We need a parcel sorting robot: it drives over the floor with one parcel on a belt deck and runs it off into a chute. Our customers build sorting systems and will put fleets of these in them under their own control, over Wi-Fi. Plan on 800 a year. Parcels go up to 600 x 400 x 400 mm and 20 kg. The first customer's infeeds and chutes are at 1000 mm; others will want other heights without a new design. Keep it within 700 x 650 mm standing, inside an 850 mm circle whatever it does, and under 85 kg.

Laden, it should do 2 m/s and make an emergency stop from that within 1.5 m. Chutes stand on all sides, so it must arrive ready to discharge. If the target changes late, it has 2.5 s to serve the opposite side. The parcel should be off 1.5 s after that. An emergency stop has to cut every drive, and no single fault may defeat it. People hit stop buttons hard, so allow 250 N. The floor is indoors and fenced, carries code labels to navigate by, and has dips up to 5 mm. Expect dust and the odd leaking parcel.

The customer's dock charges a 50.4 V pack through two contacts at the robot's rear, 131 and 149 mm above the floor, pressing with up to 150 N. Ten minutes there must give 1.5 hours of work. A worn battery has to come out without taking the robot apart. We have turning, milling, sheet metal, welding, painting and electronics assembly in house, and regular suppliers for castings, forgings, mouldings, rubber, extrusions, gears, grinding, springs and plating.

The designer's answer:

## What a high parcel does to a small base

I plan for 75 kg empty, 95 kg laden. With about 50 kg at 0.1 m, 25 kg at 0.7 m and the parcel at 1.2 m, the centre of gravity lies at (5 + 17.5 + 24) / 95 = 0.49 m. Three cases size the robot:

- **Curve at 2 m/s²:** 95 x 2 x 0.49 = 93 N m of roll.
- **Start at 1.5 m/s²:** 95 x 1.5 = 143 N at the tyres.
- **Blow on the deck's stop button:** 250 N downward, 270 mm from the centre.

## Choices that shape the robot

| Question | Chosen | Rejected, and why |
|---|---|---|
| Facing the chute | Deck swivels endlessly on a slip ring | Turning the whole base: happens after arrival. Swivel with a cable loop: needs end stops, and twists the deck's 12 wires at every parcel |
| Weight on the floor | Robot rides on its drive tyres; sprung castors steady it | Soft-sprung drive wheels between rigid castors: about 170 N on each tyre, against 370 N here |
| Left and right wheel arms | Welded into one by a cross bar | Independent arms: with the parcel 150 mm off centre, a curve leaves the inner tyre about 90 N; its arm drops 7.5 mm and the deck leans about 17 mm |
| Wheel drive | Motor and 9:1 reducer in line | Direct-drive hub motor: its brake would need 5.4 N m instead of 0.6 |
| Column | Tube with welded gussets | Cast foot and head: two patterns and two machined joints |

## Standing on the tyres

The tyres are 140 mm in diameter and 436 mm apart. The castors sit on the centreline, 205 mm ahead and behind. Laden, the two tyres resist roll with 2 x 370 N x 0.218 m = 161 N m, against 93 N m in the curve, or 122 N m with the parcel 150 mm off centre. An emergency stop in that curve adds 75 N m of pitch: about the line from outer tyre to front castor, 93 x 0.65 + 75 x 0.76 + 29 = 146 N m tip and 932 x 0.14 = 130 N m hold. Laden curves must therefore stay below 1.4 m/s².

Each wheel hangs on a rocker, pivoted 107 mm ahead of the axle. A polyurethane pad 107 mm behind it carries the ride load. In a dip the pad opens and a coil spring takes over: 29 mm of compression at 2.1 N/mm gives 61 N, or 122 N at the tyre through the 2:1 lever. The wheel unit's own weight, about 53 N, comes on top. At 5 mm of droop some 130 N remain. A dip under one wheel only makes the robot lean with it: 5 mm over 436 mm moves the deck 11 mm sideways.

## Wheels, swivel and belt

**Wheels.** A start needs 143 x 0.07 / 2 = 5 N m each. The motor gives 1.6 x 9 = 14.4 N m, about 13 after losses. At 3100 rpm the robot runs 2.5 m/s. Each 0.6 N m brake holds 5.4 N m at the wheel, so both pull 10.8 / 0.07 = 154 N. The stop from 2 m/s laden takes 4 / (2 x 1.62) = 1.23 m plus the brake's delay.

**Swivel.** Deck and off-centre parcel have about 2.1 kg m². Half a turn in 2 s needs 3.14 rad/s², so 6.6 N m. The drive is limited to 15 N m rated. A 20-tooth pinion turns a 120-tooth slewing ring, so the 300 rpm gearmotor could reach 50 rpm where 30 is needed. The ring's 190 mm track takes the button's 250 x 0.27 = 68 N m as a couple of 0.36 kN, and leaves its middle free for the slip ring.

**Belt.** With friction of 0.3 on the bed and 2 m/s², the parcel needs 20 x (2.94 + 2) = 99 N. At 26 mm radius that is 2.6 N m; the drive gives 2.7 rated and 5 peak. At 1 m/s the parcel clears the deck, 594 mm away, in 0.84 s.

## Column and deck

The column is a 100 x 3 mm tube, 719 mm long. The button's blow puts the same 68 N m into its foot. Over a section modulus of 21,500 mm³ that is 3 MPa, before the gussets help. Another transfer height needs only another tube length and harness, and a new stability sum.

The belt is 420 mm wide between side plates 428 mm apart, so a 400 mm parcel has 14 mm each side. The deck's cut corners sweep a 756 mm circle. The belt servo lies between the belt's runs, and a toothed belt behind the front fascia turns the drive roller.

A steady level push on a diagonal, 0.94 m up, tips the empty robot from about 736 x 0.14 / 0.94 = 110 N. The deck's stop button therefore faces up, on a ledge of the front fascia 0.27 m from the centre. There 250 N tips with 250 x (0.27 - 0.14) = 33 N m, against 736 x 0.14 = 103 N m that hold. Inside the ledge lies a forked bracket of 4 mm steel, screwed to the side plate. At its bend 250 x 0.05 = 12.5 N m over 112 mm³ make 112 MPa, and its two M5 screws pull with 0.7 kN each.

## Pieces and how they are made

| Family | Material | Process, and what it asks |
|---|---|---|
| Floor plate, walls, castor bridges, bumper rails, rockers | S235 | Laser, some bent or rolled; tabs, slots or holes place them for welding |
| Bridge and adapter plates | S235 | Laser, bored seats, jig-cut threads |
| Column; disc, gussets, head plate | 6061; 5052 | Sawn tube and laser-cut plate, welded |
| Deck side plates, members, joists | 6061 | Laser-cut plate, sawn bar |
| Slider bed; undertray; stop bracket | 304; 5052; S235 | Laser and bend |
| Motor housings, driver covers, rims | 6061 | Turned with related seats in one chucking, then milled or drilled |
| Rotor shafts, pivot pins, pinion | 42CrMo4 | Turned; shaft seats ground, pinion hobbed and hardened |
| Roller tubes; stubs; cups and axle | S355; C45; 11SMnPb30 | Turned; plugs pressed into the tubes |
| Covers, guards, fascias | ABS | Injection moulded, drafted 1 to 1.5° |
| Bands; lenses and light bars | PC-ABS; PC | Injection moulded |
| Bumpers; tyres | EPDM; polyurethane | Pressed; moulded onto the rims |

Front and rear covers are the same moulding, so 800 robots use 1,600. Both fascias come from one mould, with change inserts for the stop button's ledge, whose two holes are drilled afterwards.

Motors, reducers, brakes, bearings, slewing ring, castors, belts, battery, safety relay and sensors are bought.

## Power, stopping and cables

The pack holds 50.4 V and 12 Ah. Ten minutes at 18 A return 3 Ah, or 151 Wh, so the robot may draw 100 W on average for 1.5 hours.

Both stop buttons and both bumper strips lie in two channels of a safety relay. Either channel drops the torque of all four drives and applies the wheel brakes. No relay contact lies between pack and drives, so braking current returns to the cells.

The code camera looks down at the turning centre. The deck's harness rises inside the column to an inline plug with a service loop. A gutter under the gap round the disc keeps spills off the boards.

## Building it and getting back in

The chassis is welded and painted, then takes the castors. The wheel axle goes in from above, followed by bumpers and electrics. The bridge, built and wired on the bench, closes the base. Controller, adapter plate, battery, bands, column and covers follow, then the deck, and last its guards and fascias.

The battery leaves downward on its tray after four screws, and unplugs itself. The swivel's gearmotor comes out through its own floor hatch. The complete wheel axle needs the bridge off.

## Check against the brief

The model still lacks two changes named below: the brakes' own return with its further relay contact, and a delayed torque cut that lets the drives brake too.

- **Parcel, 20 kg, transfer at 1000 mm:** met; the deck is 600 mm long and 428 mm wide inside, its belt lies at 1000 mm, and the bed bends at 196 x 390 / (4 x 157) = 122 MPa of about 210.
- **Other heights:** given by tube and harness length, but not shown until stability is worked out for each.
- **700 x 650 mm, 850 mm circle:** met, 600 x 572 and 756 mm, with the deck button's ledge.
- **Under 85 kg:** met, 75 kg.
- **2 m/s laden:** met; the drives reach 2.5.
- **Stop within 1.5 m:** to be tested; 1.23 m plus brake delay, on tyres that need a friction of about 0.4, or 0.5 with the parcel 150 mm off centre. In a laden curve above 1.4 m/s² it can tip the robot.
- **Ready on arrival, opposite side in 2.5 s:** met, 2 s.
- **Parcel off in 1.5 s:** 0.84 s worked out; belt friction to be tested.
- **Emergency stop under a single fault:** two channels cut the torque of every drive, but the wheel brakes' feed is a single path from the relay; one short to 24 V there holds both brakes off and the robot coasts, so not met. Before release, the brakes must get a return of their own, apart from the drive bus's ground, and a further relay contact, which the release key can bridge, must break it as well. One brake stuck open leaves 77 N and a stop of 2.5 m, so the drives must brake too, up to 154 N in all, before a delayed torque cut; to be validated.
- **250 N on the buttons:** met in the column, in the ledge's bracket at 112 MPa of S235's 235, and against tipping, with 33 N m against 103; the mouldings are to be tested.
- **5 mm dips:** the tyres follow with 7.5 mm of droop, but a castor drops only 3.5 mm, so the robot can pitch a little over one; to be tested.
- **Dust and leaks:** gutter fitted; to be tested.
- **Wi-Fi and code labels:** radio with two antennas and a floor camera fitted; to be tested. The commands from the customers' own control are still to be agreed with them.
- **Dock position:** met, contacts centred 131 and 149 mm up. **150 N on the contacts:** met in the steel stand, 70 MPa at its foot, or 124 if each presses that hard, of 235; the nylon block's threads are to be tested.
- **1.5 hours from ten minutes:** to be tested against the 100 W.
- **Battery change:** met, from below on a stand.
- **800 a year:** processes suit it; not costed.

Weak spots that stay open: the bumper gives at most 7 mm, a level push of 110 N tips the robot and the scanner is not a safety scanner, so the fence stays necessary. The buyer must still say whether anyone enters it while robots drive; if so, a safety scanner has to go in. Starts must stay below an estimated 2.4 m/s², still to be tested, so the motors' 32 N m peak is no use for accelerating. Ride height must be trimmed again as tyres wear.

design.py (build123d, millimetres) builds the pieces and their assembly, and ends with product, the parts list, where each made piece names the folder of its shop programs. Its other words: bodies: what moves as one, the first standing still; joins: how the copies of a body hold; joints: a tree, each at 0 in the pose drawn; stops: copies that meet at the end of a range; couples: gears, screws, belts and cables; rolls: how it runs on the floor; springs: their two ends; order: each copy with the way it comes from, and how far; show: about six seconds of the product at work; along: threaded on before the wire is fixed; bends: pressed aside as the other moves; carries: the load of its use; yearly: how many are made in a year; spec: the ratings, loads, sizes and flows of such a product; drives: what moves each axis; tools: tool points with their payload; harnesses: wires and cables with their ends, holds and runs, cut to length; tolerances: datums, sizes and fits that matter, by piece. Part 1 of 4:

FILE: design.py
"""Parcel sorting robot: a differential-drive base, a swivelling column and a cross-belt deck. The front is +y."""

import functools
import math

from build123d import *


UP, DOWN, RIGHT, LEFT, AHEAD, BEHIND = (0, 0, 1), (0, 0, -1), (1, 0, 0), (-1, 0, 0), (0, 1, 0), (0, -1, 0)
FLIP, LEAD_IN = Rot(180, 0, 0), 0.5
PITCH = {3: 0.5, 4: 0.7, 5: 0.8, 6: 1, 8: 1.25, 12: 1.75}  # ISO metric coarse


def polar(radius, *degrees):
    return [(radius * math.cos(math.radians(a)), radius * math.sin(math.radians(a))) for a in degrees]


def bolt_circle(diameter, count, start=0):
    return polar(diameter / 2, *(start + 360 * k / count for k in range(count)))


def corners(x, y, centre=(0, 0)):
    return [(centre[0] + i * x, centre[1] + j * y) for j in (1, -1) for i in (1, -1)]


def pair(x, y):
    return [(x, y), (-x, y)]


def shifted(points, centre):
    return [(x + centre[0], y + centre[1]) for x, y in points]


def level(points, z):
    return [(x, y, z) for x, y in points]


# Base skin
BASE_R, BUMPER_R = 272, 280
SIDE_X, SIDE_R, CORNER_R = 243, 600, 120  # the flattened sides are shallow arcs
SKIRT_Z, SHOULDER_Z, CREASE_Z, BASE_TOP = 22, 173, 189, 194
COVER_WALL, COVER_DRAFT, COVER_GAP, COVER_SEAM = 3, 1, 0.5, 2.4
WELL_R, WELL_Z = 194.5, 175  # the opening round the disc, and the foot of its rim
GUTTER_R, GUTTER_WALL, GUTTER_TOP = 180, 2.5, 182.5  # it runs under the disc's edge and drains over the wheel bays
ARCH_R = 77
RIB_ANGLES, RIB_T = range(9, 45, 5), 1.3
BAND_X, BAND_LOW, BAND_HIGH, BAND_CORNER = 222, 66, 168, 12
BAND_INNER = BASE_R - COVER_WALL
BAND_SCREW_ANGLE, BAND_SCREW_Z = 42, 78
COVER_SCREWS, COVER_BOSS_Z = pair(208, 73), 186
BUMPER_LOW, BUMPER_HIGH, BUMPER_WALL = 25, 65, 4
BUMPER_Z, BUMPER_LEAD_ANGLE = (BUMPER_LOW + BUMPER_HIGH) / 2, 32
TONGUE_ANGLES, TONGUE_WIDTH, TONGUE_R, TONGUE_PLAY = (18, 35, 51), 20, 250, 0.3  # both lips reach through the rail
BUMPER_PIN_D, BUMPER_PIN_THREAD, BUMPER_PIN_R = 6, 9.5, 258  # ISO 7379 shoulder screws
BUMPER_PINS = polar(BUMPER_PIN_R, *(90 + side * angle for angle in TONGUE_ANGLES for side in (-1, 1)))
STRIP_HEIGHT, STRIP_ANGLE, STRIP_RIB = 18, 100, 2.5  # the safety edge, and the ribs that it lies between
LENS_ANGLE, LENS_LENGTH, LENS_HEIGHT, LENS_Z = 29, 140, 12, 131
SLOT_WIDTH, SLOT_HEIGHT, SCAN_Z = 124, 18, 102
POCKET_X, POCKET_WIDTH, POCKET_HEIGHT, POCKET_Z = 129, 86, 62, 126
POCKET_ANGLE, POCKET_R = 27.5, 250  # the flat back wall of a button pocket
STOP_ALONG, BUTTONS_ALONG, STOP_HOLE, BUTTON_HOLE = -8, (10, 38), 22.3, 19.2  # IEC 60947-5-1 panel hole, and 19 mm buttons
RELEASE_ALONG = -18  # the brake release's flush black key switch
STOP_COLLAR, STOP_DEPTH, BUTTON_DEPTH = 3, 15, 22
DOCK_WIDTH, DOCK_LOW, DOCK_HIGH, DOCK_Y = 60, 74, 163, 262  # the recess of the charging contacts
DOCK_SCREW_Y, DOCK_SCREW_Z, DOCK_POCKET, DOCK_BEZEL = 256, 100, (16, 28), 3
CONTACT_LENGTH, CONTACT_BAR, CONTACT_Z = 48, 16, (131, 149)

# Chassis
FLOOR_Z, FLOOR_T = 20, 5
FLOOR_TOP = FLOOR_Z + FLOOR_T
WALL_T, WALL_X, WALL_Y, WALL_LENGTH, WALL_FLANGE = 4, 172, 107, 90, 30
WALL_SCREWS = [(-21, 30), (-21, -30)]
CROSS_Y, CROSS_TOP = WALL_Y + WALL_LENGTH / 2, 96
BAY_X, BAY_Y, KEY_NOTCH, MOTOR_NOTCH = 177, 78, (50, 68), (166, 50)
TAB_LENGTH, TAB_DEPTH, TAB_PLAY = 16, 3.5, 0.2  # tabs and slots place the parts of each weldment
WALL_TABS, CROSS_TABS, CASTOR_TABS, RAIL_FEET, RAIL_FOOT_ANGLE = (26, -26), (145, -145), (30, -30), (26, -26), 4
CLINCH_NUTS = {4: (5.4, 7.9, 2), 6: (8.7, 11, 4)}  # hole, body and height
RAIL_T, RAIL_TOP, RAIL_ANGLE, RAIL_TAB_ANGLE, RAIL_TAB_TOP = 4, 70, 55, 6, 88
RAIL_WINDOW_ANGLE, RAIL_WINDOW_HEIGHT = 5, 12
CASTOR_Y, CASTOR_HEIGHT, CASTOR_WHEEL_D, CASTOR_TRAIL, CASTOR_WELL = 205, 70, 50, 18, 102
CASTOR_SCREWS, CASTOR_TOP, CASTOR_LEG_X = corners(32, 22), CASTOR_HEIGHT + WALL_T, 58
CASTOR_PIVOT, CASTOR_RANGE = (17, 22), (-6.5, 5.5)  # on its swing arm the wheel rises 4 and drops 3.5
CASTOR_SPRING_Y, CASTOR_SPRING_Z, CASTOR_HEAD_Z, CASTOR_CHEEKS = (21, 37), 44, (55.5, 58.95), (11, 14)
SERVICE_AT, SERVICE_HATCH, SERVICE_COVER, SERVICE_SCREWS = (-83, 99), (116, 84), (140, 92), corners(64, 30)  # the swivel's drive comes out here
BRIDGE_Z, BRIDGE_T = 150, 8
BRIDGE_TOP = BRIDGE_Z + BRIDGE_T
BRIDGE_SCREWS = [p for x, y in WALL_SCREWS for p in corners(WALL_X + x, WALL_Y + y)]

# Wheel unit: z runs outward along the axle from the motor flange, x points ahead
WHEEL_D, TYRE_WIDTH, RIM_D, CAP_D, CAP_T = 140, 40, 125, 108, 2
AXLE_Z, FLANGE_X = WHEEL_D / 2, 196
RIM_IN = 2
RIM_OUT = RIM_IN + TYRE_WIDTH
CAP_SCREWS, CAP_EYE = bolt_circle(94, 8), 12
FLANGE_D, FLANGE_T, FLANGE_SCREWS = 108, 8, bolt_circle(96, 6)
OUTPUT_Z, WEB_T, WHEEL_PILOT, WHEEL_SCREWS = 32, 6, 24, bolt_circle(46, 6)
HOUSING_D, HOUSING_END, END_WALL, STATOR_D, STACK = 82, -62, 12, 68, (-41, -11)
HOUSING_FLUTES = dict(count=12, cutter=12, root=37.5, length=4, floor=-18)
COVER_FLUTES = dict(count=16, cutter=10, root=38, length=3, floor=-64)
VENT_ANGLES, VENT_RADII, VENT_WIDTH, VENT_DEPTH = range(45, 136, 15), (13, 24), 2, 1.5  # a fan of cooling grooves over the driver
BEARING_BORE, BEARING_D, BEARING_WIDTH = 12, 28, 8  # 6001
BEARING_SEAT = BEARING_BORE + 0.01  # k5
ROTOR_BEARINGS, ROTOR_BORE, SHAFT_END_D, SHAFT_FLAT, SHAFT_ENDS = (-60, -3), 16, 10, 4, (-75, 18)
ROTOR_SEAT = ROTOR_BORE + 0.03  # s6
SHAFT_FLATS = ((SHAFT_ENDS[0], -63), (7, SHAFT_ENDS[1]))
MAGNET_D, MAGNET_T, MAGNET_Z, HOLDER_STEM_D, HOLDER_STEM = 6, 3, -85, 5, 4  # 7 of brass lie between magnet and shaft
BRAKE_END, BRAKE_SCREWS = -80, bolt_circle(42, 3)
DRIVER_Z, DRIVER_SCREWS, DRIVER_END, DRIVER_BORE = (-95, -87), bolt_circle(60, 3, 60), -98, 71
OUTLET_X, OUTLET_LENGTH, OUTLET_WIDTH, OUTLET_Z = 4, 48, 14, -101
LEAD_R, LEAD_ANGLES, BRAKE_LEAD_Z = 28.8, (120, 240), -68
PHASE_LEAD, BRAKE_LEAD = polar(LEAD_R, *LEAD_ANGLES)
ROCKER_T, ROCKER_ARM, ROCKER_RANGE = 8, WALL_Y, (-1.5, 4)  # the wheels rise 2.8 and drop 7.5
ROCKER_X, ROCKER_NOSE_R, PIVOT_Z = FLANGE_X - FLANGE_T - ROCKER_T, 18, 46  # a low pivot keeps the tyres loaded in braking
ROLL_BAR_D, ROLL_BAR_END_D, ROLL_BAR_Y, ROLL_BAR_Z = 20, 12, 47, 43
PIN_D, JOINT_D, JOINT_BALL, JOINT_WIDTHS = 12, 22, 18, (7, 10)  # spherical plain bearing GE 12 to ISO 12240-1
JOINT_SEAT, JOINT_Z, CIRCLIP_GROOVE = JOINT_D - 0.02, JOINT_WIDTHS[1] / 2, (23, 1.1)  # M7, and the groove of DIN 472
CIRCLIP_BORE = 18.2  # an inverted ring, whose lugs point outward and leave the bearing's ball free
JOINT_FACES = (JOINT_Z - JOINT_WIDTHS[0] / 2, JOINT_Z + JOINT_WIDTHS[0] / 2)
HUB_X, HUB_D, HUB_BORE, HUB_HEAD, HUB_ENDS = ROCKER_X + ROCKER_T, 24, 18, 32, (-11, 12)  # its shoulder lies on the rocker
PIVOT_SLEEVE = HUB_X - WALL_X  # two sleeves locate the right bearing; the left one floats 5 either way on its pin
PIVOT_LUG_X, PIVOT_LUG_T = WALL_X + 2 * PIVOT_SLEEVE + JOINT_WIDTHS[1], 6
PIN_JOURNAL, PIN_HEAD, PIN_TOP, PIN_FLATS, PIN_FLAT_FROM = PIVOT_LUG_X - WALL_X + 0.2, 18, 53, 14, 48.5
PIN_STUD, PIN_STUD_LENGTH, PIN_THREAD = 8, 15.5, 12.5
# The robot rides on its tyres, through the stiff pads; the sprung castors only steady it. Each tyre carries 280 N empty and 370 N laden.
# The nuts over the caps set the ride height, 3 either way. Where the floor dips, the springs keep 170 N on each tyre.
SPRING_X, SPRING_D, SPRING_WIRE, SPRING_FREE, SPRING_COILS = 205, 30, 2.5, 84, 9  # 2.1 N/mm
SPRING_Z, SPRING_FITTED = AXLE_Z + ROCKER_T / 2, 55  # 60 N
SPRING_TOP = SPRING_Z + SPRING_FITTED
POST_D, POST_THREAD, POST_NUT_THREAD, CAP_FLANGE = 12, 13, 28, 3
BUFFER_D, BUFFER_WALL, BUFFER_LENGTH, RIDE_PAD, RIDE_PAD_SQUEEZE = 22, 5.5, 25.4, 15, 0.2  # the pad gives 1 mm to 330 N

# Swivel
MODULE, RING_TEETH, PINION_TEETH, BACKLASH = 2, 120, 20, 0.1
GEAR_CENTRES, PINION_ANGLE = MODULE * (RING_TEETH + PINION_TEETH) / 2, 135
PINION_AT, HOME_AT = *polar(GEAR_CENTRES, PINION_ANGLE), *polar(131, 70)
TRACK_D, RING_HEIGHT, RING_STEP = 190, 20, 4
INNER_SCREWS, OUTER_SCREWS = bolt_circle(162, 8, 22.5), bolt_circle(212, 8, 22.5)
PINION_Z, PINION_WIDTH, PINION_BORE, KEY = BRIDGE_TOP + 3.5, 13, 14, 5  # DIN 6885 key
KEYWAY_TO, SWIVEL_SHAFT_TOP = PINION_BORE / 2 + 2.3, PINION_Z + PINION_WIDTH - 0.5 - BRIDGE_Z
GEARBOX_FLANGE, GEARBOX_FLANGE_T, GEARBOX_PILOT, GEARBOX_SCREWS = 80, 10, 70, bolt_circle(90, 4, 45)  # 80 mm servo flange, screwed from below
ADAPTER_Z, ADAPTER_T, ADAPTER_D = BRIDGE_TOP + RING_HEIGHT + RING_STEP, 6, 308
SPIGOT_D, SPIGOT_BORE, SPIGOT_KEYWAY = 60, 25, 15.2
SLIP_D, SLIP_SCREWS, SLIP_TOP, SLIP_BOTTOM = 32, bolt_circle(46, 3, 30), 198, 124
SERVO_D, SERVO_BOX, HOME_Z, HOME_LENGTH = 76, 40, ADAPTER_Z - 1.2, 36

# Column
DISC_D, DISC_T = 380, 6
DISC_SCREWS = polar(142, *(45 + 90 * k + side for k in range(4) for side in (-5, 5)))
COLUMN_D, COLUMN_WALL = 100, 3
GUSSET_REACH, GUSSET_HEIGHT, GUSSET_T, GUSSET_R = 125, 115, 5, 170
GUSSET_ANGLES = range(45, 360, 90)
GUSSET_TAB_X, GUSSET_PEG_Y, GUSSET_PEG, PEG_HOLE = 35, 40, 3, 6  # the pegs clock disc and head plate to the tube
HEAD_Z, HEAD_T, HEAD_SIZE, CABLE_HOLE, TIE_BAR_Y, TIE_BAR = 913, 6, (196, 250), 80, 22, 6
COLUMN_LENGTH = HEAD_Z - BASE_TOP

# Deck: heights count from the belt's top. On its two sides x runs along the side, y up, and z outward from the plate's inner face
BELT_TOP, DECK_X, DECK_Y, PLATE_Y = 1000, 300, 240, 214
SIDE_DEPTH, SHELL_WALL, SHELL_DRAFT, END_CHAMFER = DECK_Y - PLATE_Y, 2.5, 1.5, 10
GUARD_TOP, SEAM, DIP, DIP_X, SEAM_GAP = 27, -3, -40, (128, 189), 0.4
DECK_LOW, DECK_END_LOW, KINK_X = -88, -70, 228
BAR_LENGTH, BAR_HEIGHT, BAR_Y = 260, 13, -30.5
BELT_WIDTH, BELT_T, ROLLER_D, ROLLER_X = 420, 2, 50, 267
ROLLER_Y = -BELT_T - ROLLER_D / 2
RECESS_X, RECESS_Y, RECESS_SIZE, RECESS_DEPTH, RECESS_PITCH = 230, ROLLER_Y, (43, 19), 3, 23
FASCIA_SCREWS = corners(RECESS_X, RECESS_PITCH / 2, (0, RECESS_Y))
LEDGE_Y, LEDGE_SIZE, LEDGE = -62.5, (52, 40), 52
DECK_STOP_Z, DECK_STOP_DEPTH, NUT_WAY = 56, 23, 30  # the button faces up, 270 from the robot's centre
STOP_BRACKET_T, STOP_BRACKET_WIDTH, STOP_BRACKET_TOP, STOP_BRACKET_SCREWS = 4, 42, -23.5, pair(12, -31)
BEAM_X, BEAM_Y, SENSOR_PITCH, SENSOR_NOSE, SENSOR_T = (-263, 0, 263), 12, 25.4, (13, 7), 8
SENSOR_WAYS, SENSOR_ENDS, INSERT_D, INSERT_LENGTH = (1, 1, -1), (-8, 17), 4, 6  # a sensor has its thread and its lead at the long end
SENSOR_SCREWS, GUARD_SCREWS = ([(x + side * way * SENSOR_PITCH / 2, BEAM_Y) for x, way in zip(BEAM_X, SENSOR_WAYS)] for side in (1, -1))
TENSION_Z, KEY_SLOT = 10, (22, 8)  # the opening in each fascia end, for the tensioning key
PLATE_T, SHEET_T, FRAME_THREAD = 4, 1.5, 14
TUBE_HALF, TUBE_WALL, CROWN, CROWN_LENGTH, PLUG_D, PLUG_FLANGE, PLUG_DEPTH = 208, 2.5, 0.6, 70, 46, 3, 15
PLUG_SEAT = PLUG_D + 0.07  # h7 on this size, in the tube's H7 bore
IDLER_SEAT, IDLER_SEAT_LIMITS = BEARING_D - 0.02, [-0.008, 0.013]  # N7; this fit alone holds the idler on its bearings
STUB_END, STUB_FLAT, STUB_FLAT_FROM, AXLE_D, AXLE_BODY, AXLE_HALF, END_FLOAT = 25, 5, 14, 18, 200, 230, 0.3
CUP_D, CUP_FLANGE, CUP_Z, CUP_SCREWS = 34, 51, (-2, 7.5), bolt_circle(42, 4, 45)
STUB_SHOULDER = PLATE_Y + CUP_Z[0] - TUBE_HALF
BLOCK_X, BLOCK_SIZE, BLOCK_SCREWS = 285, (10, 36, 12), [(0, 12), (0, -12)]
MEMBER_X, MEMBER_SIZE, MEMBER_SCREWS = 195, (12, 40), [(0, 10), (0, -10)]
MEMBER_Y = -BELT_T - SHEET_T - MEMBER_SIZE[1] / 2
TRAY_Y, NIP_GUARD_Y = HEAD_Z + HEAD_T - BELT_TOP, -46  # the undertray's lips end within 5 of the belt
JOIST_X, JOIST_SIZE, JOIST_SCREWS, DECK_SCREW_Y = 60, (30, 20), pair(8, 0), 110
JOIST_Y = TRAY_Y + SHEET_T + JOIST_SIZE[1] / 2
DECK_SCREWS = corners(JOIST_X, DECK_SCREW_Y)
FRAME_SCREWS = [p for x, y in MEMBER_SCREWS for p in pair(MEMBER_X + x, MEMBER_Y + y)] + [p for x, y in JOIST_SCREWS for p in pair(JOIST_X + x, JOIST_Y + y)]
SHEET_HALF, BED_SCREWS, TRAY_SCREWS = 209.5, pair(100, -13), pair(205, -69)
MOTOR_TEETH, ROLLER_TEETH, PULLEY_CENTRES, PULLEY_Z, PULLEY_WIDTH, MOTOR_TRAVEL = 22, 30, 117.3, 8.5, 11, 2  # for a 365-5M-09 belt
HTD_PITCH, HTD_BACK, HTD_TOOTH, HTD_WIDTH = 5, 1.7, 2.1, 9
MOTOR_X, MOTOR_PILOT, MOTOR_SCREWS, MOTOR_FLAT, MOTOR_LENGTH = ROLLER_X - PULLEY_CENTRES, 30, bolt_circle(46, 4, 45), 3, 165
GROMMET_HOLE, GROMMET_Y, COLUMN_WAY_X, CROSS_WAY_X = (36, 22), -65.5, 20, -24  # the widest plug, 25.8 x 4.5, passes the 32 x 18 bore
REAR_GROMMETS = [(COLUMN_WAY_X, GROMMET_Y), (CROSS_WAY_X, GROMMET_Y), (MOTOR_X, ROLLER_Y)]
FRONT_GROMMETS = [(-CROSS_WAY_X, GROMMET_Y)]

# Electrics
BATTERY_SIZE, BATTERY_Y, BATTERY_PLAY = (232, 92, 114), -95, 0.5
RECEPTACLE_Y, RECEPTACLE_SIZE, RECEPTACLE_NOSE, RECEPTACLE_SCREWS = -130, (70, 20, 15), (56, 13, 13), pair(26, 0)  # the pack plugs itself in as it rises
BATTERY_PINS = {6: [(-20, 0), (-10, 0)], 4: [(0, 0), (8, 0)], 1: corners(3, 2, (19, 0)) + [(19, 0)]}  # main, charge and signal
HATCH, HATCH_SCREWS, STRAP_WIDTH, STRAP_FEET, STRAP_SCREWS = (240, 101), pair(128, 35) + pair(136, -35), 40, 140, corners(131, 10)  # the tray fits one way round
PAD_SIZE, PAD_X, PAD_SQUEEZE = (25, 36, 5), 100, 1.5
MOUNT_SIZE, MOUNT_HEIGHT, ANTENNA_T = 13, 3.5, 0.6
BRACKET_T, CAMERA_TOP, CAMERA_WELL = 2, 92, 68
CAMERA_SIZE, CAMERA_SCREWS, CAMERA_FEET = (50, 44, 24), pair(18, 0), pair(50, 0)
BOARD_T, BOARD_CORNER, STANDOFF_HOLE, STANDOFF = 1.6, 2, 4.2, 10
POWER_AT, POWER_BOARD, POWER_SCREWS, POWER_TRAY_SCREWS = (15, -194), (190, 70), corners(90.5, 30.5) + pair(53, 30.5) + [(-62, -30.5), (40, -30.5)], pair(44, -CASTOR_Y)
SHELF_Z, SHELF_SCREWS = 118, pair(70, 86)
CONTROL_AT, CONTROL_BOARD, CONTROL_SCREWS = (0, 197), (160, 70), corners(75.5, 30.5) + [(0, 30.5)]
DECK_BOARD_AT, DECK_BOARD, DECK_BOARD_SCREWS = (137, -62), (110, 40), corners(51, 16)
BELT_SOCKET_X, PEG_INSET = 40, 4.6  # Micro-Fit sockets stand on pegs
SOCKET_PEGS = [(PEG_INSET - DECK_BOARD[0] / 2, y) for y in (5.35, -5.35)] + [(BELT_SOCKET_X, DECK_BOARD[1] / 2 - PEG_INSET)]
SCANNER_Y, SCANNER_SIZE, SCANNER_SCREWS = 238, (48, 48, 18), pair(33, 6)
RADIO_AT, RADIO_SIZE, RADIO_SCREWS, ANTENNA_ANGLES, ANTENNA_Z = (114, 179), (58, 40, 18), pair(36, 0), (-22, -34), 104
SAFETY_AT, SAFETY_SIZE, SAFETY_SCREWS = (-136, 168), (98, 18, 86), pair(30, 16)
MODULE_FEET = shifted(RADIO_SCREWS, RADIO_AT) + shifted(SAFETY_SCREWS, SAFETY_AT)
INSULATOR_Y, INSULATOR_T, INSULATOR_Z, INSULATOR_WIDTH, CONTACT_SEAT = DOCK_SCREW_Y - COVER_WALL, 12, (90, 164), 60, 2
INSULATOR_SCREWS = pair(15, DOCK_SCREW_Z)
CONTACT_SCREW_X, TERMINAL_X, CONTACT_THREAD, SLEEVE_D, SLEEVE_LENGTH = (-16, 0), 15, 10, 8, 12
CONTACT_SCREWS, TERMINALS = [(x, z) for z in CONTACT_Z for x in CONTACT_SCREW_X], [(TERMINAL_X, z) for z in CONTACT_Z]
LUG_Z = -CONTACT_SEAT - SLEEVE_LENGTH  # each lug is clamped to its contact through a brass sleeve, clear of the nylon

# The nets on each plug of the boards, from pin 1 on
PLUGS = {
    "link": "+24V GND +24V_BRAKE BRAKE CHAIN_A0 CHAIN_A2 CHAIN_B0 CHAIN_B2 RESUME LAMP SENSE BMS_TX BMS_RX",
    "slip ring": "+24V GND CANH CANL CHAIN_A3 STOP_A CHAIN_B3 STOP_B STO_A STO_B",
    "bus": "CANH CANL GND STO_A BRAKE STO_B",
    "sensors": "+24V GND CAMERA_TX CAMERA_RX +24V GND HOME",
    "left": "+24V LEFT_LIGHT CHAIN_A2 CHAIN_A3 CHAIN_B2 CHAIN_B3",
    "right": "+5V GND RADIO_TX RADIO_RX +24V RIGHT_LIGHT",
    "scanner": "+24V GND SCAN_TX SCAN_RX SCAN_ALARM",
    "safety": "+24V GND CHAIN_A0 STOP_A CHAIN_B0 STOP_B RESUME +24V STO_A +24V STO_B BRAKE_FEED BRAKE",  # A1 A2 S11 S12 S21 S22 S34 13 14 23 24 33 34
    "stop": "CHAIN_A0 CHAIN_A1 CHAIN_B0 CHAIN_B1",
    "release": "+24V_BRAKE CHAIN_A1 CHAIN_AK CHAIN_B1 CHAIN_BK BRAKE",  # the closing contact has the two outer pins
    "rear": "CHAIN_AK CHAIN_A2 CHAIN_BK CHAIN_B2 +24V RESUME ON_FEED ON +24V LAMP",
    "battery": "BMS_TX BMS_RX GND ON_FEED ON",
    "column": "+48V +24V CANH CHAIN_A3 CHAIN_B3 STO_A GND GND CANL STOP_A STOP_B STO_B",
    "belt": "+48V CANH STO_A GND CANL STO_B",
    "deck front": "CHAIN_A3 STOP_A CHAIN_B3 STOP_B +24V FRONT_BAR +24V GND +24V GND +24V GND",
    "deck rear": "+24V REAR_BAR +24V GND BEAM_1 +24V GND BEAM_2 +24V GND BEAM_3",
}


# Features that many pieces share


def facing(point, way):
    """A place whose z axis points the given way."""
    return Plane(origin=point, x_dir=Vector(UP).cross(Vector(way)) if way[2] == 0 else RIGHT, z_dir=way).location


def oriented(point, normal, along, frame=Location()):
    """A place with its z axis along `normal` and its x axis along `along`."""
    return frame * Plane(origin=point, x_dir=along, z_dir=normal).location


def upright(y):
    """The plane across the robot at y: x to the right, y up, its normal pointing behind."""
    return Plane.XZ.offset(-y)


def radial(angle, radius, z):
    """A place on the base's round, `angle` degrees to the left of straight ahead, its z axis pointing outward."""
    return Rot(0, 0, angle) * facing((0, radius, z), AHEAD)


def block(x, y, z, mode=Mode.ADD):
    """A box between two limits on each axis; one number stands for plus and minus."""
    spans = [sorted(v) if isinstance(v, tuple) else (-v, v) for v in (x, y, z)]
    with Locations(tuple((a + b) / 2 for a, b in spans)):
        Box(*(b - a for a, b in spans), mode=mode)


def round_boss(d, z, points=((0, 0),), mode=Mode.ADD):
    with Locations(*level(points, sum(z) / 2)):
        Cylinder(d / 2, abs(z[1] - z[0]), mode=mode)


def turned(*profile):
    """A body of revolution about z from (diameter, z) corners."""
    with BuildPart() as part:
        with BuildSketch(Plane.XZ):
            with BuildLine():
                Polyline(*[(d / 2, z) for d, z in profile], close=True)
            make_face()
        revolve(axis=Axis.Z)
    return part.part


def tube(outside, inside, z0, z1):
    return turned((inside, z0), (outside, z0), (outside, z1), (inside, z1))


def arc_strip(radii, heights, middle, span):
    """A strip round the base's axis, its middle so many degrees to the left of straight ahead."""
    with BuildPart() as part:
        with BuildSketch(Plane.XZ.rotated((0, 0, 90 + middle - span / 2))):
            with Locations((sum(radii) / 2, sum(heights) / 2)):
                Rectangle(radii[1] - radii[0], heights[1] - heights[0])
        revolve(axis=Axis.Z, revolution_arc=span)
    return part.part


def circles(d, points):
    with Locations(*points):
        Circle(d / 2, mode=Mode.SUBTRACT)


def tab_slots(thickness, places, rotation=0):
    """Slots for the tabs of a plate that stands along x, or is turned from there."""
    with Locations(*places):
        Rectangle(TAB_LENGTH + TAB_PLAY, thickness + TAB_PLAY, rotation, mode=Mode.SUBTRACT)


def about(middle, length=TAB_LENGTH):
    return middle - length / 2, middle + length / 2


def drill(d, points, way, depth):
    """Plain or through-tapped holes, entering a face that looks the given way."""
    with Locations(*[facing(p, way) for p in points]):
        Cylinder(d / 2, depth, align=(Align.CENTER, Align.CENTER, Align.MAX), mode=Mode.SUBTRACT)


def tap_blind(d, points, way, depth):
    """Blind threads; the tap drill goes three pitches deeper and ends in its point."""
    core, floor = d - PITCH[d], depth + 3 * PITCH[d]
    hole = turned((0, 0), (d, 0), (d, -depth), (core, -depth), (core, -floor), (0, -floor - 0.3 * core))
    with Locations(*[facing(p, way) for p in points]):
        add(hole, mode=Mode.SUBTRACT)


def lead_in(d, point):
    """The chamfer of a bore in the underside of a plate."""
    with Locations(point):
        add(turned((0, 0), (d + 2 * LEAD_IN, 0), (d - 2 * LEAD_IN, 2 * LEAD_IN), (0, 2 * LEAD_IN)), mode=Mode.SUBTRACT)


def folded(path, thickness, plane):
    """The section of a bent sheet along the middle line `path`; the inside radius is one thickness."""
    with BuildSketch(plane) as section:
        with BuildLine():
            FilletPolyline(*path, radius=1.5 * thickness)
        trace(line_width=thickness)
    return section.sketch


def mirrored(half):
    """Points from the left end to the right one, given those right of the middle from the inside out."""
    return [(-x, y) for x, y in half[::-1]] + list(half)


def gear_outline(teeth):
    """Involute teeth of 20 degrees, one of them on the x axis."""
    pitch = MODULE * teeth / 2
    base, tip, root = pitch * math.cos(math.radians(20)), pitch + MODULE, pitch - 1.25 * MODULE

    def involute(radius):
        pressure = math.acos(min(base / radius, 1))
        return math.tan(pressure) - pressure

    def flank(radius, side, middle):
        half = (math.pi * MODULE / 2 - BACKLASH) / (2 * pitch) + involute(pitch) - involute(radius)
        return polar(radius, middle + side * math.degrees(half))[0]

    with BuildSketch() as outline:
        with BuildLine():
            foot, step = max(base, root), 360 / teeth
            for middle in (k * step for k in range(teeth)):
                for side in (-1, 1):
                    ThreePointArc(*(flank(r, side, middle) for r in (foot, pitch, tip)))
                    if foot > root:
                        Line(flank(root, side, middle), flank(foot, side, middle))
                Line(flank(tip, -1, middle), flank(tip, 1, middle))
                Line(flank(root, 1, middle), flank(root, -1, middle + step))
        make_face()
    return outline.sketch


# Base skin


def base_plan(inset, z):
    """The base's outline, so much smaller all round."""
    with BuildSketch(Plane.XY.offset(z)) as plan:
        Circle(BASE_R - inset)
        for centre in pair(SIDE_R - SIDE_X, 0):
            with Locations(centre):
                Circle(SIDE_R - inset, mode=Mode.INTERSECT)
        fillet([v for v in plan.vertices() if abs(v.Y) > 1], CORNER_R - inset)
    return plan.sketch


@functools.cache
def cover_form(wall):
    """The whole base as one body: drafted skirt, sloping shoulder, shallow cone and the well of the disc. With a wall, the room inside."""
    flare, drop = (SHOULDER_Z - SKIRT_Z) * math.tan(math.radians(COVER_DRAFT)), wall * math.tan(math.radians(22.5))
    shoulder, rise, crown_r = SHOULDER_Z - drop, BASE_TOP - SHOULDER_Z + 2, WELL_R + 7
    crease_r = BASE_R - (CREASE_Z - SHOULDER_Z)
    fall = (BASE_TOP - CREASE_Z) / (crease_r - crown_r)
    with BuildPart() as part:
        loft([base_plan(wall - flare, SKIRT_Z - drop), base_plan(wall, shoulder), base_plan(wall + rise, shoulder + rise)], ruled=True)
        fillet(part.edges().filter_by_position(Axis.Z, shoulder - 0.1, shoulder + 0.1), 10 - wall)
        with BuildSketch(Plane.XZ) as top:
            Polygon((0, 0), (WELL_R + wall - 6, 0), (WELL_R + wall, BASE_TOP - 4 - drop), (crown_r + drop, BASE_TOP - wall),
                    (crown_r + drop + 100, BASE_TOP - wall - 100 * fall), (crown_r + 100, BASE_TOP + 20), (0, BASE_TOP + 20), align=None)
            fillet([v for v in top.vertices() if v.Y > WELL_Z and WELL_R - 1 < v.X < crease_r], 5 - wall)
        revolve(axis=Axis.Z, mode=Mode.SUBTRACT)
        round_boss(2 * crown_r, (SKIRT_Z - drop, WELL_Z))
    return part.part


def band_outline(inset, low):
    """The opening in a cover for band and bumper, seen from ahead."""
    flare = (BAND_HIGH - low) * math.tan(math.radians(COVER_DRAFT))
    with BuildSketch(upright(BUMPER_R + 30)) as outline:
        Polygon(*mirrored([(BAND_X - inset + flare, low), (BAND_X - inset, BAND_HIGH - inset)]), align=None)
        fillet(outline.vertices().group_by(Axis.Y)[-1], BAND_CORNER - inset)
    return outline.sketch


def cover_ribs():
    """They stiffen the shoulder and back the band's top edge against a blow on the stop button."""
    with BuildPart() as part:
        with BuildSketch(Plane.XY.offset(BAND_HIGH - 3)):
            with Locations(*[Rot(0, 0, 90 + side * angle) * Pos(BAND_INNER - 5, 0) for angle in RIB_ANGLES for side in (1, -1)]):
                Rectangle(14, RIB_T)
        extrude(amount=BASE_TOP - BAND_HIGH, taper=-0.6)
        add(cover_form(COVER_WALL / 2), mode=Mode.INTERSECT)
        add(turned((2 * BAND_INNER - 2, BAND_HIGH - 4), (2 * BASE_R, BAND_HIGH - 4), (2 * BASE_R, BAND_HIGH), (2 * BAND_INNER - 0.2, BAND_HIGH)), mode=Mode.SUBTRACT)
    return part.part


def cover_gutter():
    """It catches what falls through the gap round the disc, and keeps it off the boards."""
    lip, outside, floor = GUTTER_R + GUTTER_WALL, WELL_R + COVER_WALL / 2, WELL_Z + GUTTER_WALL
    with BuildPart() as part:
        with BuildSketch(Plane.XZ) as section:
            Polygon((GUTTER_R, WELL_Z), (outside, WELL_Z), (outside, floor + 3.5), (outside - 3.5, floor), (lip, floor), (lip - 0.2, GUTTER_TOP), (GUTTER_R + 0.25, GUTTER_TOP), align=None)
            fillet(section.vertices().filter_by_position(Axis.Y, floor - 0.1, floor + 0.1), 1.2)
        revolve(axis=Axis.Z)
    return part.part


def make_cover():
    """Half of the silver cover; front and rear are alike."""
    seat = COVER_BOSS_Z + COVER_WALL
    with BuildPart() as part:
        add(cover_form(0))
        add(cover_form(COVER_WALL), mode=Mode.SUBTRACT)
        add(cover_gutter())
        split(bisect_by=Plane(origin=(0, COVER_SEAM / 2, AXLE_Z + ARCH_R), z_dir=(0, 1, -math.tan(math.radians(COVER_DRAFT)))))
        extrude(band_outline(0, 0), amount=BUMPER_R - 100, mode=Mode.SUBTRACT)
        with BuildSketch(Plane.YZ):  # wheel arches
            with BuildLine():
                ahead, behind = [(y, AXLE_Z + z) for y, z in polar(ARCH_R, 3, 177)]
                ThreePointArc(ahead, (0, AXLE_Z + ARCH_R), behind)
                Polyline(ahead, *pair(ARCH_R + 4, 0), behind)
            make_face()
        extrude(amount=BASE_R, both=True, mode=Mode.SUBTRACT)
        add(cover_ribs())
        with Locations(*COVER_SCREWS):
            add(turned((0, COVER_BOSS_Z), (13.5, COVER_BOSS_Z), (14, seat + 1.5), (0, seat + 1.5)))
            add(turned((0, WELL_Z), (4.5, WELL_Z), (4.5, seat), (9, seat), (9.5, BASE_TOP), (0, BASE_TOP)), mode=Mode.SUBTRACT)
    return part.part


def band_blank():
    with BuildPart() as part:
        add(tube(2 * BASE_R, 2 * BAND_INNER, 0, BASE_TOP))
        extrude(band_outline(COVER_GAP, BAND_LOW), amount=BUMPER_R, mode=Mode.INTERSECT)
    return part.part


def band_pocket(x, z, width, height, back, grow=0):
    """A drafted pocket that runs straight in from ahead and ends at the plane `back`; grown by a wall, its housing."""
    with BuildPart() as part:
        with BuildSketch(upright(BASE_R + 1)):
            with Locations((x, z)):
                RectangleRounded(width + 2 * grow, height + 2 * grow, 4 + grow)
        extrude(amount=100, taper=1.5)
        split(bisect_by=back.offset(-grow))
        fillet(part.faces().filter_by(back).sort_by(Axis.Y)[0].edges(), 1 + grow)
    return part.part


def rear_pockets(grow):
    return [*(band_pocket(-side * POCKET_X, POCKET_Z, POCKET_WIDTH, POCKET_HEIGHT, Plane(radial(side * POCKET_ANGLE, POCKET_R, 0)), grow) for side in (1, -1)),
            band_pocket(0, (DOCK_LOW + DOCK_HIGH) / 2, DOCK_WIDTH, DOCK_HIGH - DOCK_LOW, Plane(radial(0, DOCK_Y, 0)), grow),
            band_pocket(0, DOCK_SCREW_Z + 2, *DOCK_POCKET, Plane(radial(0, DOCK_SCREW_Y, 0)), grow)]


def dock_bezel():
    """The raised rim of the small pocket under the charging contacts."""
    with BuildPart() as part:
        add(rear_pockets(COVER_WALL - 1)[-1])
        add(rear_pockets(0)[-1], mode=Mode.SUBTRACT)
        block(DOCK_WIDTH / 2, (DOCK_Y, DOCK_Y + DOCK_BEZEL), (DOCK_LOW, DOCK_HIGH), Mode.INTERSECT)
    return part.part


def lens_window(grow):
    """The slot of the left light strip, which runs straight through the front band."""
    half = math.degrees(LENS_LENGTH / 2 / BASE_R)
    near, far = (BASE_R * math.sin(math.radians(LENS_ANGLE + side * half)) for side in (-1, 1))
    with BuildSketch(upright(BUMPER_R)) as slot:
        with Locations((-(near + far) / 2, LENS_Z)):
            SlotOverall(far - near + 2 * grow, LENS_HEIGHT + 2 * grow)
    return slot.sketch


BAND_SCREW_PLACES = [radial(side * BAND_SCREW_ANGLE, BASE_R, BAND_SCREW_Z) for side in (1, -1)]
STOP_PLACE = radial(-POCKET_ANGLE, POCKET_R, POCKET_Z) * Pos(STOP_ALONG, 0)
BUTTON_PLACES = [radial(POCKET_ANGLE, POCKET_R, POCKET_Z) * Pos(along, 0) for along in (*BUTTONS_ALONG, RELEASE_ALONG)]


def front_band_moulding():
    with BuildPart() as part:
        add(band_blank())
        for window in (lens_window(0), lens_window(0).mirror(Plane.YZ)):
            extrude(window, amount=BUMPER_R, dir=BEHIND, mode=Mode.SUBTRACT)
        with BuildSketch(upright(BUMPER_R)):  # the scanner's slot
            with Locations((0, SCAN_Z)):
                RectangleRounded(SLOT_WIDTH, SLOT_HEIGHT, 4)
        extrude(amount=40, mode=Mode.SUBTRACT)
    return part.part


def make_front_band():
    with BuildPart() as part:
        add(front_band_moulding())
        with Locations(*BAND_SCREW_PLACES):
            Hole(4.5 / 2, 2 * COVER_WALL)
    return part.part


def rear_band_moulding():
    with BuildPart() as part:
        add(rear_pockets(COVER_WALL))
        round_boss(2 * BASE_R - COVER_WALL, (0, BASE_TOP), mode=Mode.INTERSECT)
        add(band_blank())
        add(rear_pockets(0), mode=Mode.SUBTRACT)
        add(dock_bezel())
        block(CONTACT_LENGTH / 2 + 1, (DOCK_Y - 5, DOCK_Y), (CONTACT_Z[0] - CONTACT_BAR / 2 - 1, CONTACT_Z[1] + CONTACT_BAR / 2 + 1), Mode.SUBTRACT)
        drill(4.5, [(0, DOCK_SCREW_Y, DOCK_SCREW_Z)], AHEAD, COVER_WALL)
    return part.part


def make_rear_band():
    """Drawn facing ahead like the front band, and fitted half a turn round."""
    with BuildPart() as part:
        add(rear_band_moulding())
        for d, places in ((4.5, BAND_SCREW_PLACES), (STOP_HOLE, [STOP_PLACE]), (BUTTON_HOLE, BUTTON_PLACES)):
            with Locations(*places):
                Hole(d / 2, COVER_WALL + 0.5)
    return part.part


def make_base_lens():
    with BuildPart() as flange:
        add(tube(2 * BAND_INNER, 2 * BAND_INNER - 2.4, 0, BASE_TOP))
        extrude(lens_window(2.5), amount=BUMPER_R, mode=Mode.INTERSECT)
    with BuildPart() as lens:
        root, face = LENS_HEIGHT / 2 - 0.25, LENS_HEIGHT / 2 - 0.35
        add(turned((2 * BAND_INNER - 1, LENS_Z - root), (2 * BASE_R, LENS_Z - face), (2 * BASE_R, LENS_Z + face), (2 * BAND_INNER - 1, LENS_Z + root)))
        extrude(lens_window(-0.2), amount=BUMPER_R, mode=Mode.INTERSECT)
    with BuildPart() as part:
        with Locations((0, 0, -LENS_Z)):
            add([flange.part, lens.part])
    return part.part


def bumper_form(wall):
    with BuildPart() as part:
        with BuildSketch(Plane.XZ) as section:
            Polygon((BAND_INNER - wall, BUMPER_LOW + wall), (BUMPER_R - wall, BUMPER_LOW + wall + 0.5), (BUMPER_R - wall, BUMPER_HIGH - wall - 0.5), (BAND_INNER - wall, BUMPER_HIGH - wall), align=None)
            fillet(section.vertices().group_by(Axis.X)[-1], 6 - wall)
        revolve(axis=Axis.Z, revolution_arc=180)
        with BuildSketch():  # the ends run out into the cover's sides
            Polygon(*mirrored([(BAND_X + 8 - wall, 100), (BAND_X - 16 - wall, BUMPER_R + 1)]), align=None)
        extrude(amount=BASE_TOP, mode=Mode.INTERSECT)
    return part.part


def make_bumper():
    """Its tongues pass through the rail and are pinned behind it, so it comes off for a new safety edge."""
    inside, rib = BUMPER_R - BUMPER_WALL, (STRIP_HEIGHT + STRIP_RIB) / 2 - 0.2
    with BuildPart() as part:
        add(bumper_form(0))
        add(bumper_form(BUMPER_WALL), mode=Mode.SUBTRACT)
        for side in (1, -1):  # ribs that grip the safety edge
            add(arc_strip((inside - STRIP_RIB, inside + 1), about(BUMPER_Z + side * rib, STRIP_RIB), 0, STRIP_ANGLE))
        with BuildSketch(Plane.XY.offset(BUMPER_LOW), Plane.XY.offset(BUMPER_HIGH - BUMPER_WALL)):  # tongues
            with Locations(*BUMPER_PINS):
                Rectangle(TONGUE_WIDTH, 80)
            Circle(BAND_INNER, mode=Mode.INTERSECT)
            Circle(TONGUE_R, mode=Mode.SUBTRACT)
            circles(BUMPER_PIN_D, BUMPER_PINS)
        extrude(amount=BUMPER_WALL)
    return part.part


def make_tyre():
    with BuildPart() as part:
        with BuildSketch(Plane.XZ) as section:
            with BuildLine():
                edge = WHEEL_D / 2 - 1
                Polyline((edge, RIM_IN), (RIM_D / 2, RIM_IN), (RIM_D / 2, RIM_OUT), (edge, RIM_OUT))
                ThreePointArc((edge, RIM_IN), (WHEEL_D / 2, RIM_IN + TYRE_WIDTH / 2), (edge, RIM_OUT))
            make_face()
            fillet(section.vertices().group_by(Axis.X)[-1], 2)
        revolve(axis=Axis.Z)
    return part.part


def make_hub_cap():
    with BuildPart() as part:
        with BuildSketch():
            Circle(CAP_D / 2)
            circles(4.5, CAP_SCREWS)
            circles(CAP_EYE, [(0, 0)])
        extrude(amount=CAP_T)
    return part.part


# Column


GUSSET_SLOTS = [Rot(0, 0, angle) * Pos(COLUMN_D / 2 + GUSSET_TAB_X, 0) for angle in GUSSET_ANGLES]
PEG_PLACES = [radial(angle, COLUMN_D / 2, z) for z in (GUSSET_PEG_Y, COLUMN_LENGTH - GUSSET_PEG_Y) for angle in GUSSET_ANGLES]


def make_disc():
    with BuildPart() as part:
        with BuildSketch():
            Circle(DISC_D / 2)
            circles(SPIGOT_D, [(0, 0)])
            circles(6.6, DISC_SCREWS)
            tab_slots(GUSSET_T, GUSSET_SLOTS)
        extrude(amount=DISC_T)
        lead_in(SPIGOT_D, (0, 0))
    return part.part


def make_column():
    with BuildPart() as part:
        add(tube(COLUMN_D, COLUMN_D - 2 * COLUMN_WALL, 0, COLUMN_LENGTH))
        with Locations(*PEG_PLACES):  # the gussets and their welds cover them
            Hole(PEG_HOLE / 2, 2 * COLUMN_WALL)
    return part.part


def make_gusset():
    """x runs out from the tube and y along it; the heel is cut back to clear the tube's weld."""
    reach, toe, heel = GUSSET_REACH - COLUMN_D / 2, 2, 4
    with BuildPart() as part:
        with BuildSketch():
            with BuildLine():
                Polyline((toe, GUSSET_HEIGHT), (0, GUSSET_HEIGHT), (0, heel), (heel, 0), (reach, 0), (reach, toe))
                RadiusArc((reach, toe), (toe, GUSSET_HEIGHT), GUSSET_R)
            make_face()
        extrude(amount=GUSSET_T / 2, both=True)
        block(about(GUSSET_TAB_X), (-TAB_DEPTH, 0), GUSSET_T / 2)
        block((0.5 - COLUMN_WALL, 0), about(GUSSET_PEG_Y, GUSSET_PEG), GUSSET_T / 2)
    return part.part


def make_head_plate():
    with BuildPart() as part:
        with BuildSketch():
            RectangleRounded(*HEAD_SIZE, 20)
            circles(CABLE_HOLE, [(0, 0)])
            with Locations((0, TIE_BAR_Y)):  # the column's harness is tied to this bar
                Rectangle(CABLE_HOLE, TIE_BAR)
            circles(9, DECK_SCREWS)
            tab_slots(GUSSET_T, GUSSET_SLOTS)
        extrude(amount=HEAD_T)
    return part.part


# Deck skin


def deck_outline(inset):
    """A side of the deck, guard and fascia together."""
    with BuildSketch() as outline:
        Polygon(*mirrored([(KINK_X, DECK_LOW), (DECK_X, DECK_END_LOW), (DECK_X, GUARD_TOP)]), align=None)
        fillet(outline.vertices().group_by(Axis.Y)[0], 60)
        fillet([v for v in outline.vertices() if abs(v.X) > DECK_X - 1], 10)
        if inset:
            offset(amount=-inset)
    return outline.sketch


@functools.cache
def side_form(wall):
    """Guard and fascia as one body with chamfered ends; with a wall, the room inside."""
    top, reach = SIDE_DEPTH - wall, DECK_X - END_CHAMFER + SIDE_DEPTH - wall * math.sqrt(2)
    with BuildPart() as part:
        extrude(deck_outline(wall), amount=top, taper=SHELL_DRAFT)
        fillet(part.edges().group_by(Axis.Z)[-1], 3.5 - wall)
        with BuildSketch(Plane.XZ):
            Polygon(*mirrored([(reach, 0), (reach - 2 * top, 2 * top)]), align=None)
        extrude(amount=100, both=True, mode=Mode.INTERSECT)
    return part.part


def above_seam(shift):
    """All that lies above the dipped line between guard and fascia, its edge drafted toward the piece that keeps it."""
    sections = []
    for z, rise in ((0, shift), (SIDE_DEPTH + 1, shift * 4)):
        with BuildSketch(Plane.XY.offset(z)) as section:
            Polygon(*mirrored([(DIP_X[0], DIP + rise), (DIP_X[1], SEAM + rise), (DECK_X + 5, SEAM + rise), (DECK_X + 5, GUARD_TOP + 5)]), align=None)
        sections.append(section.sketch)
    with BuildPart() as part:
        loft(sections, ruled=True)
    return part.part


def make_guard():
    inside = SIDE_DEPTH - SHELL_WALL
    with BuildPart() as part:
        add(side_form(0))
        add(side_form(SHELL_WALL), mode=Mode.SUBTRACT)
        add(above_seam(SEAM_GAP / 4), mode=Mode.INTERSECT)
        with BuildSketch(Plane.XY.offset(inside)):
            with Locations((0, BAR_Y)):
                SlotOverall(BAR_LENGTH + 0.4, BAR_HEIGHT + 0.4)
        extrude(amount=SHELL_WALL, mode=Mode.SUBTRACT)
        with Locations(*GUARD_SCREWS):  # bosses for heat-set inserts stand on the side plate
            add(turned((0, inside), (INSERT_D - 0.35, inside), (INSERT_D, PLATE_T), (7, PLATE_T), (7.4, inside + 1), (0, inside + 1)))
    return part.part


def key_slot(side):
    """The opening in one end of a fascia, drafted outward."""
    with BuildPart() as part:
        with BuildSketch(Plane(origin=(side * (DECK_X + 30), ROLLER_Y, TENSION_Z), x_dir=AHEAD, z_dir=(-side, 0, 0))):
            SlotOverall(KEY_SLOT[0] + 1, KEY_SLOT[1] + 1)
        extrude(amount=34, taper=1)
    return part.part


def screw_recesses(top, grow):
    with BuildPart() as part:
        with BuildSketch(Plane(origin=(0, 0, top), x_dir=LEFT, z_dir=DOWN)):
            with Locations(*pair(RECESS_X, RECESS_Y)):
                SlotOverall(RECESS_SIZE[0] + grow, RECESS_SIZE[1] + grow, rotation=90)
        extrude(amount=RECESS_DEPTH, taper=35)
    return part.part

def make_rear_fascia():
    inside, floor = SIDE_DEPTH - SHELL_WALL, SIDE_DEPTH - RECESS_DEPTH
    with BuildPart() as part:
        add(side_form(0))
        add([side_form(SHELL_WALL), above_seam(-SEAM_GAP / 4), key_slot(1), key_slot(-1)], mode=Mode.SUBTRACT)
        add(screw_recesses(inside, SHELL_WALL))
        add(screw_recesses(SIDE_DEPTH, 0), mode=Mode.SUBTRACT)
        with Locations(*FASCIA_SCREWS):  # sleeves down to the side plate
            add(turned((0, PLATE_T), (8.8, PLATE_T), (9.2, floor - 1), (0, floor - 1)))
            add(turned((0, PLATE_T), (5.7, PLATE_T), (5.3, floor), (0, floor)), mode=Mode.SUBTRACT)
    return part.part


LEDGE_SLOPE = math.tan(math.radians(SHELL_DRAFT))  # its drafted top falls outward, and the button stands square on it
LEDGE_PLACE = Pos(0, LEDGE_Y + LEDGE_SIZE[1] / 2 - (DECK_STOP_Z - SIDE_DEPTH) * LEDGE_SLOPE, DECK_STOP_Z) * Rot(SHELL_DRAFT - 90, 0, 0)


def stop_ledge(wall):
    """With a wall, the room inside."""
    inset = wall * (1 - LEDGE_SLOPE)
    with BuildPart() as part:
        with BuildSketch(Plane.XY.offset(SIDE_DEPTH - wall)):
            with Locations((0, LEDGE_Y)):
                RectangleRounded(LEDGE_SIZE[0] - 2 * inset, LEDGE_SIZE[1] - 2 * inset, 5 - inset)
        extrude(amount=LEDGE, taper=SHELL_DRAFT)
        if not wall:
            fillet(part.edges().group_by(Axis.Z)[-1], 1.5)
    return part.part


def make_front_fascia():
    """The same moulding with a ledge for the stop button. The hole in its floor lets the ring nut in and spills out."""
    with BuildPart() as part:
        add([make_rear_fascia(), stop_ledge(0)])
        add(stop_ledge(SHELL_WALL), mode=Mode.SUBTRACT)
        for d, z in ((STOP_HOLE, 1), (NUT_WAY, -30)):
            with Locations(LEDGE_PLACE * Pos(0, 0, z)):
                Hole(d / 2, 15)
    return part.part


def make_stop_bracket():
    """It carries the ledge's top from inside. Its fork lets the fascia come off with the button in it."""
    middle, leg = LEDGE_Y + LEDGE_SIZE[1] / 2 - SHELL_WALL - 0.2 - STOP_BRACKET_T / 2, PLATE_T + STOP_BRACKET_T / 2
    arm = [(middle - (z - SIDE_DEPTH) * LEDGE_SLOPE, z) for z in (SIDE_DEPTH + LEDGE - 4, leg)]
    with BuildPart() as part:
        extrude(folded([*arm, (STOP_BRACKET_TOP, leg)], STOP_BRACKET_T, Plane.YZ), amount=STOP_BRACKET_WIDTH / 2, both=True)
        with BuildSketch(Plane.XZ):
            with Locations((0, DECK_STOP_Z + 20)):
                SlotCenterToCenter(40, NUT_WAY, rotation=90)
        extrude(amount=100, both=True, mode=Mode.SUBTRACT)
        drill(5.5, level(STOP_BRACKET_SCREWS, PLATE_T + STOP_BRACKET_T), UP, STOP_BRACKET_T)
    return part.part


def make_light_bar():
    with BuildPart() as part:
        with BuildSketch():
            SlotOverall(BAR_LENGTH, BAR_HEIGHT)
        extrude(amount=SHELL_WALL + 0.2, taper=3)
        with BuildSketch():  # bonding flange
            SlotOverall(BAR_LENGTH + 4, BAR_HEIGHT + 4)
        extrude(amount=-1.2)
    return part.part


# Chassis


FLOOR_THREADS = {5: shifted(HATCH_SCREWS, (0, BATTERY_Y)) + [(x, side * y) for side in (1, -1) for x, y in BUMPER_PINS],
                 4: CAMERA_FEET + MODULE_FEET + shifted(SERVICE_SCREWS, SERVICE_AT)}


def make_floor_plate():
    with BuildPart() as part:
        with BuildSketch():
            Circle(BAND_INNER)  # it carries the bumper rails out to their ends
            Rectangle(2 * BAND_X - 2, 2 * BASE_R, mode=Mode.INTERSECT)
            add(base_plan(COVER_WALL, 0))
            with Locations(*pair(BAY_X + 50, 0)):
                RectangleRounded(100, 2 * BAY_Y, 8, mode=Mode.SUBTRACT)
            with Locations(*pair(BAY_X, 0)):  # the lowest flange screws and the motors dip into the plate
                RectangleRounded(*KEY_NOTCH, 8, mode=Mode.SUBTRACT)
                RectangleRounded(*MOTOR_NOTCH, 4, mode=Mode.SUBTRACT)
            with Locations((0, BATTERY_Y)):  # the battery goes in from below, strapped to its tray
                RectangleRounded(*HATCH, 3, mode=Mode.SUBTRACT)
                RectangleRounded(2 * STRAP_FEET + 4, STRAP_WIDTH + 4, 3, mode=Mode.SUBTRACT)
            with Locations(SERVICE_AT):
                RectangleRounded(*SERVICE_HATCH, 6, mode=Mode.SUBTRACT)
            circles(CAMERA_WELL, [(0, 0)])
            circles(CASTOR_WELL, [(0, CASTOR_Y + 2), (0, -CASTOR_Y - 2)])
            circles(6.6, pair(SPRING_X, -ROCKER_ARM))
            for d, points in FLOOR_THREADS.items():
                circles(d, points)
            tab_slots(WALL_T, [p for y in WALL_TABS for p in corners(WALL_X - WALL_T / 2, WALL_Y + y)], 90)
            tab_slots(WALL_T, corners(CROSS_TABS[0], CROSS_Y - WALL_T / 2))
            tab_slots(WALL_T, [p for y in CASTOR_TABS for p in corners(CASTOR_LEG_X, CASTOR_Y + y)], 90)
            tab_slots(PIVOT_LUG_T, pair(PIVOT_LUG_X + PIVOT_LUG_T / 2, ROCKER_ARM), 90)
        extrude(amount=FLOOR_T)
        add([arc_strip((BAND_INNER - RAIL_T - TAB_PLAY / 2, BASE_R), (0, FLOOR_T), end + angle, RAIL_FOOT_ANGLE + 0.1) for end in (0, 180) for angle in RAIL_FEET], mode=Mode.SUBTRACT)
    return part.part


def make_service_cover():
    with BuildPart() as part:
        with BuildSketch():
            RectangleRounded(*SERVICE_COVER, 6)
            circles(4.5, SERVICE_SCREWS)
        extrude(amount=BRACKET_T)
    return part.part


def make_side_wall():
    """Alike at all four corners; the front pair carries the rocker pins."""
    top = BRIDGE_Z - FLOOR_TOP
    with BuildPart() as part:
        extrude(folded([(-WALL_T / 2, 0), (-WALL_T / 2, top - WALL_T / 2), (-WALL_FLANGE, top - WALL_T / 2)], WALL_T, Plane.XZ), amount=WALL_LENGTH / 2, both=True)
        drill(CLINCH_NUTS[6][0], level(WALL_SCREWS, top), UP, WALL_T)
        drill(PIN_STUD, [(0, 0, PIVOT_Z - FLOOR_TOP)], RIGHT, WALL_T)
        for y in WALL_TABS:
            block((-WALL_T, 0), about(y), (-TAB_DEPTH, 0))
    return part.part


def make_cross_wall():
    with BuildPart() as part:
        with BuildSketch():
            Rectangle(2 * (WALL_X - WALL_T), CROSS_TOP - FLOOR_TOP, align=(Align.CENTER, Align.MIN))
            circles(4, shifted(SHELF_SCREWS, (0, -FLOOR_TOP)))
        extrude(amount=WALL_T)
        for x in CROSS_TABS:
            block(about(x), (-TAB_DEPTH, 0), (0, WALL_T))
    return part.part


CASTOR_BRIDGE_THREADS = shifted(SCANNER_SCREWS, (0, SCANNER_Y - CASTOR_Y)) + shifted(POWER_TRAY_SCREWS, (0, CASTOR_Y))


def make_castor_bridge():
    """The front one carries the scanner, the rear one the power tray and the contact stand."""
    top, stand = CASTOR_TOP - FLOOR_TOP, INSULATOR_Y - INSULATOR_T - WALL_T / 2 - CASTOR_Y
    with BuildPart() as part:
        extrude(folded(mirrored([(CASTOR_LEG_X, top - WALL_T / 2), (CASTOR_LEG_X, 0)]), WALL_T, Plane.XZ), amount=47, both=True)
        for x, y in corners(CASTOR_LEG_X, CASTOR_TABS[0]):
            block(about(x, WALL_T), about(y), (-TAB_DEPTH, 0))
        block((TAB_LENGTH + TAB_PLAY) / 2, about(stand, WALL_T + TAB_PLAY), (0, top), Mode.SUBTRACT)
        drill(CLINCH_NUTS[6][0], level(CASTOR_SCREWS, top), UP, WALL_T)
        drill(4, level(CASTOR_BRIDGE_THREADS, top), UP, WALL_T)
    return part.part


def make_pivot_lug():
    eye = PIVOT_Z - FLOOR_TOP
    with BuildPart() as part:
        with BuildSketch():
            Rectangle(32, eye, align=(Align.CENTER, Align.MIN))
            with Locations((0, eye)):
                Circle(16)
            circles(PIN_HEAD, [(0, eye)])
        extrude(amount=PIVOT_LUG_T)
        block(about(0), (-TAB_DEPTH, 0), (0, PIVOT_LUG_T))
    return part.part


def tongue_slots():
    """Heights, middle angle and span of each opening that lets a tongue of the bumper straight through the rail."""
    for x, _ in BUMPER_PINS:
        edges = [math.degrees(math.asin(edge / radius)) for edge in about(-x, TONGUE_WIDTH + 2 * TONGUE_PLAY) for radius in (BAND_INNER - RAIL_T, BAND_INNER)]
        for low in (BUMPER_LOW, BUMPER_HIGH - BUMPER_WALL):
            yield (low - TONGUE_PLAY, low + BUMPER_WALL + TONGUE_PLAY), (min(edges) + max(edges)) / 2, max(edges) - min(edges)


def make_bumper_rail():
    """A rolled strip, with two tabs for the band's screws, slots for the bumper and a window for the contact strip's lead."""
    radii = (BAND_INNER - RAIL_T, BAND_INNER)
    with BuildPart() as part:
        add(arc_strip(radii, (FLOOR_TOP, RAIL_TOP), 0, 2 * RAIL_ANGLE))
        add([arc_strip(radii, (RAIL_TOP, RAIL_TAB_TOP), side * BAND_SCREW_ANGLE, RAIL_TAB_ANGLE) for side in (1, -1)])
        add([arc_strip(radii, (FLOOR_TOP - TAB_DEPTH, FLOOR_TOP), angle, RAIL_FOOT_ANGLE) for angle in RAIL_FEET])
        add(arc_strip((radii[0] - 1, BASE_R), (BUMPER_Z - RAIL_WINDOW_HEIGHT / 2, BUMPER_Z + RAIL_WINDOW_HEIGHT / 2), BUMPER_LEAD_ANGLE, RAIL_WINDOW_ANGLE), mode=Mode.SUBTRACT)
        add([arc_strip((radii[0] - 1, BASE_R), *slot) for slot in tongue_slots()], mode=Mode.SUBTRACT)
        with Locations(*BAND_SCREW_PLACES):
            Hole(2, 8)
    return part.part
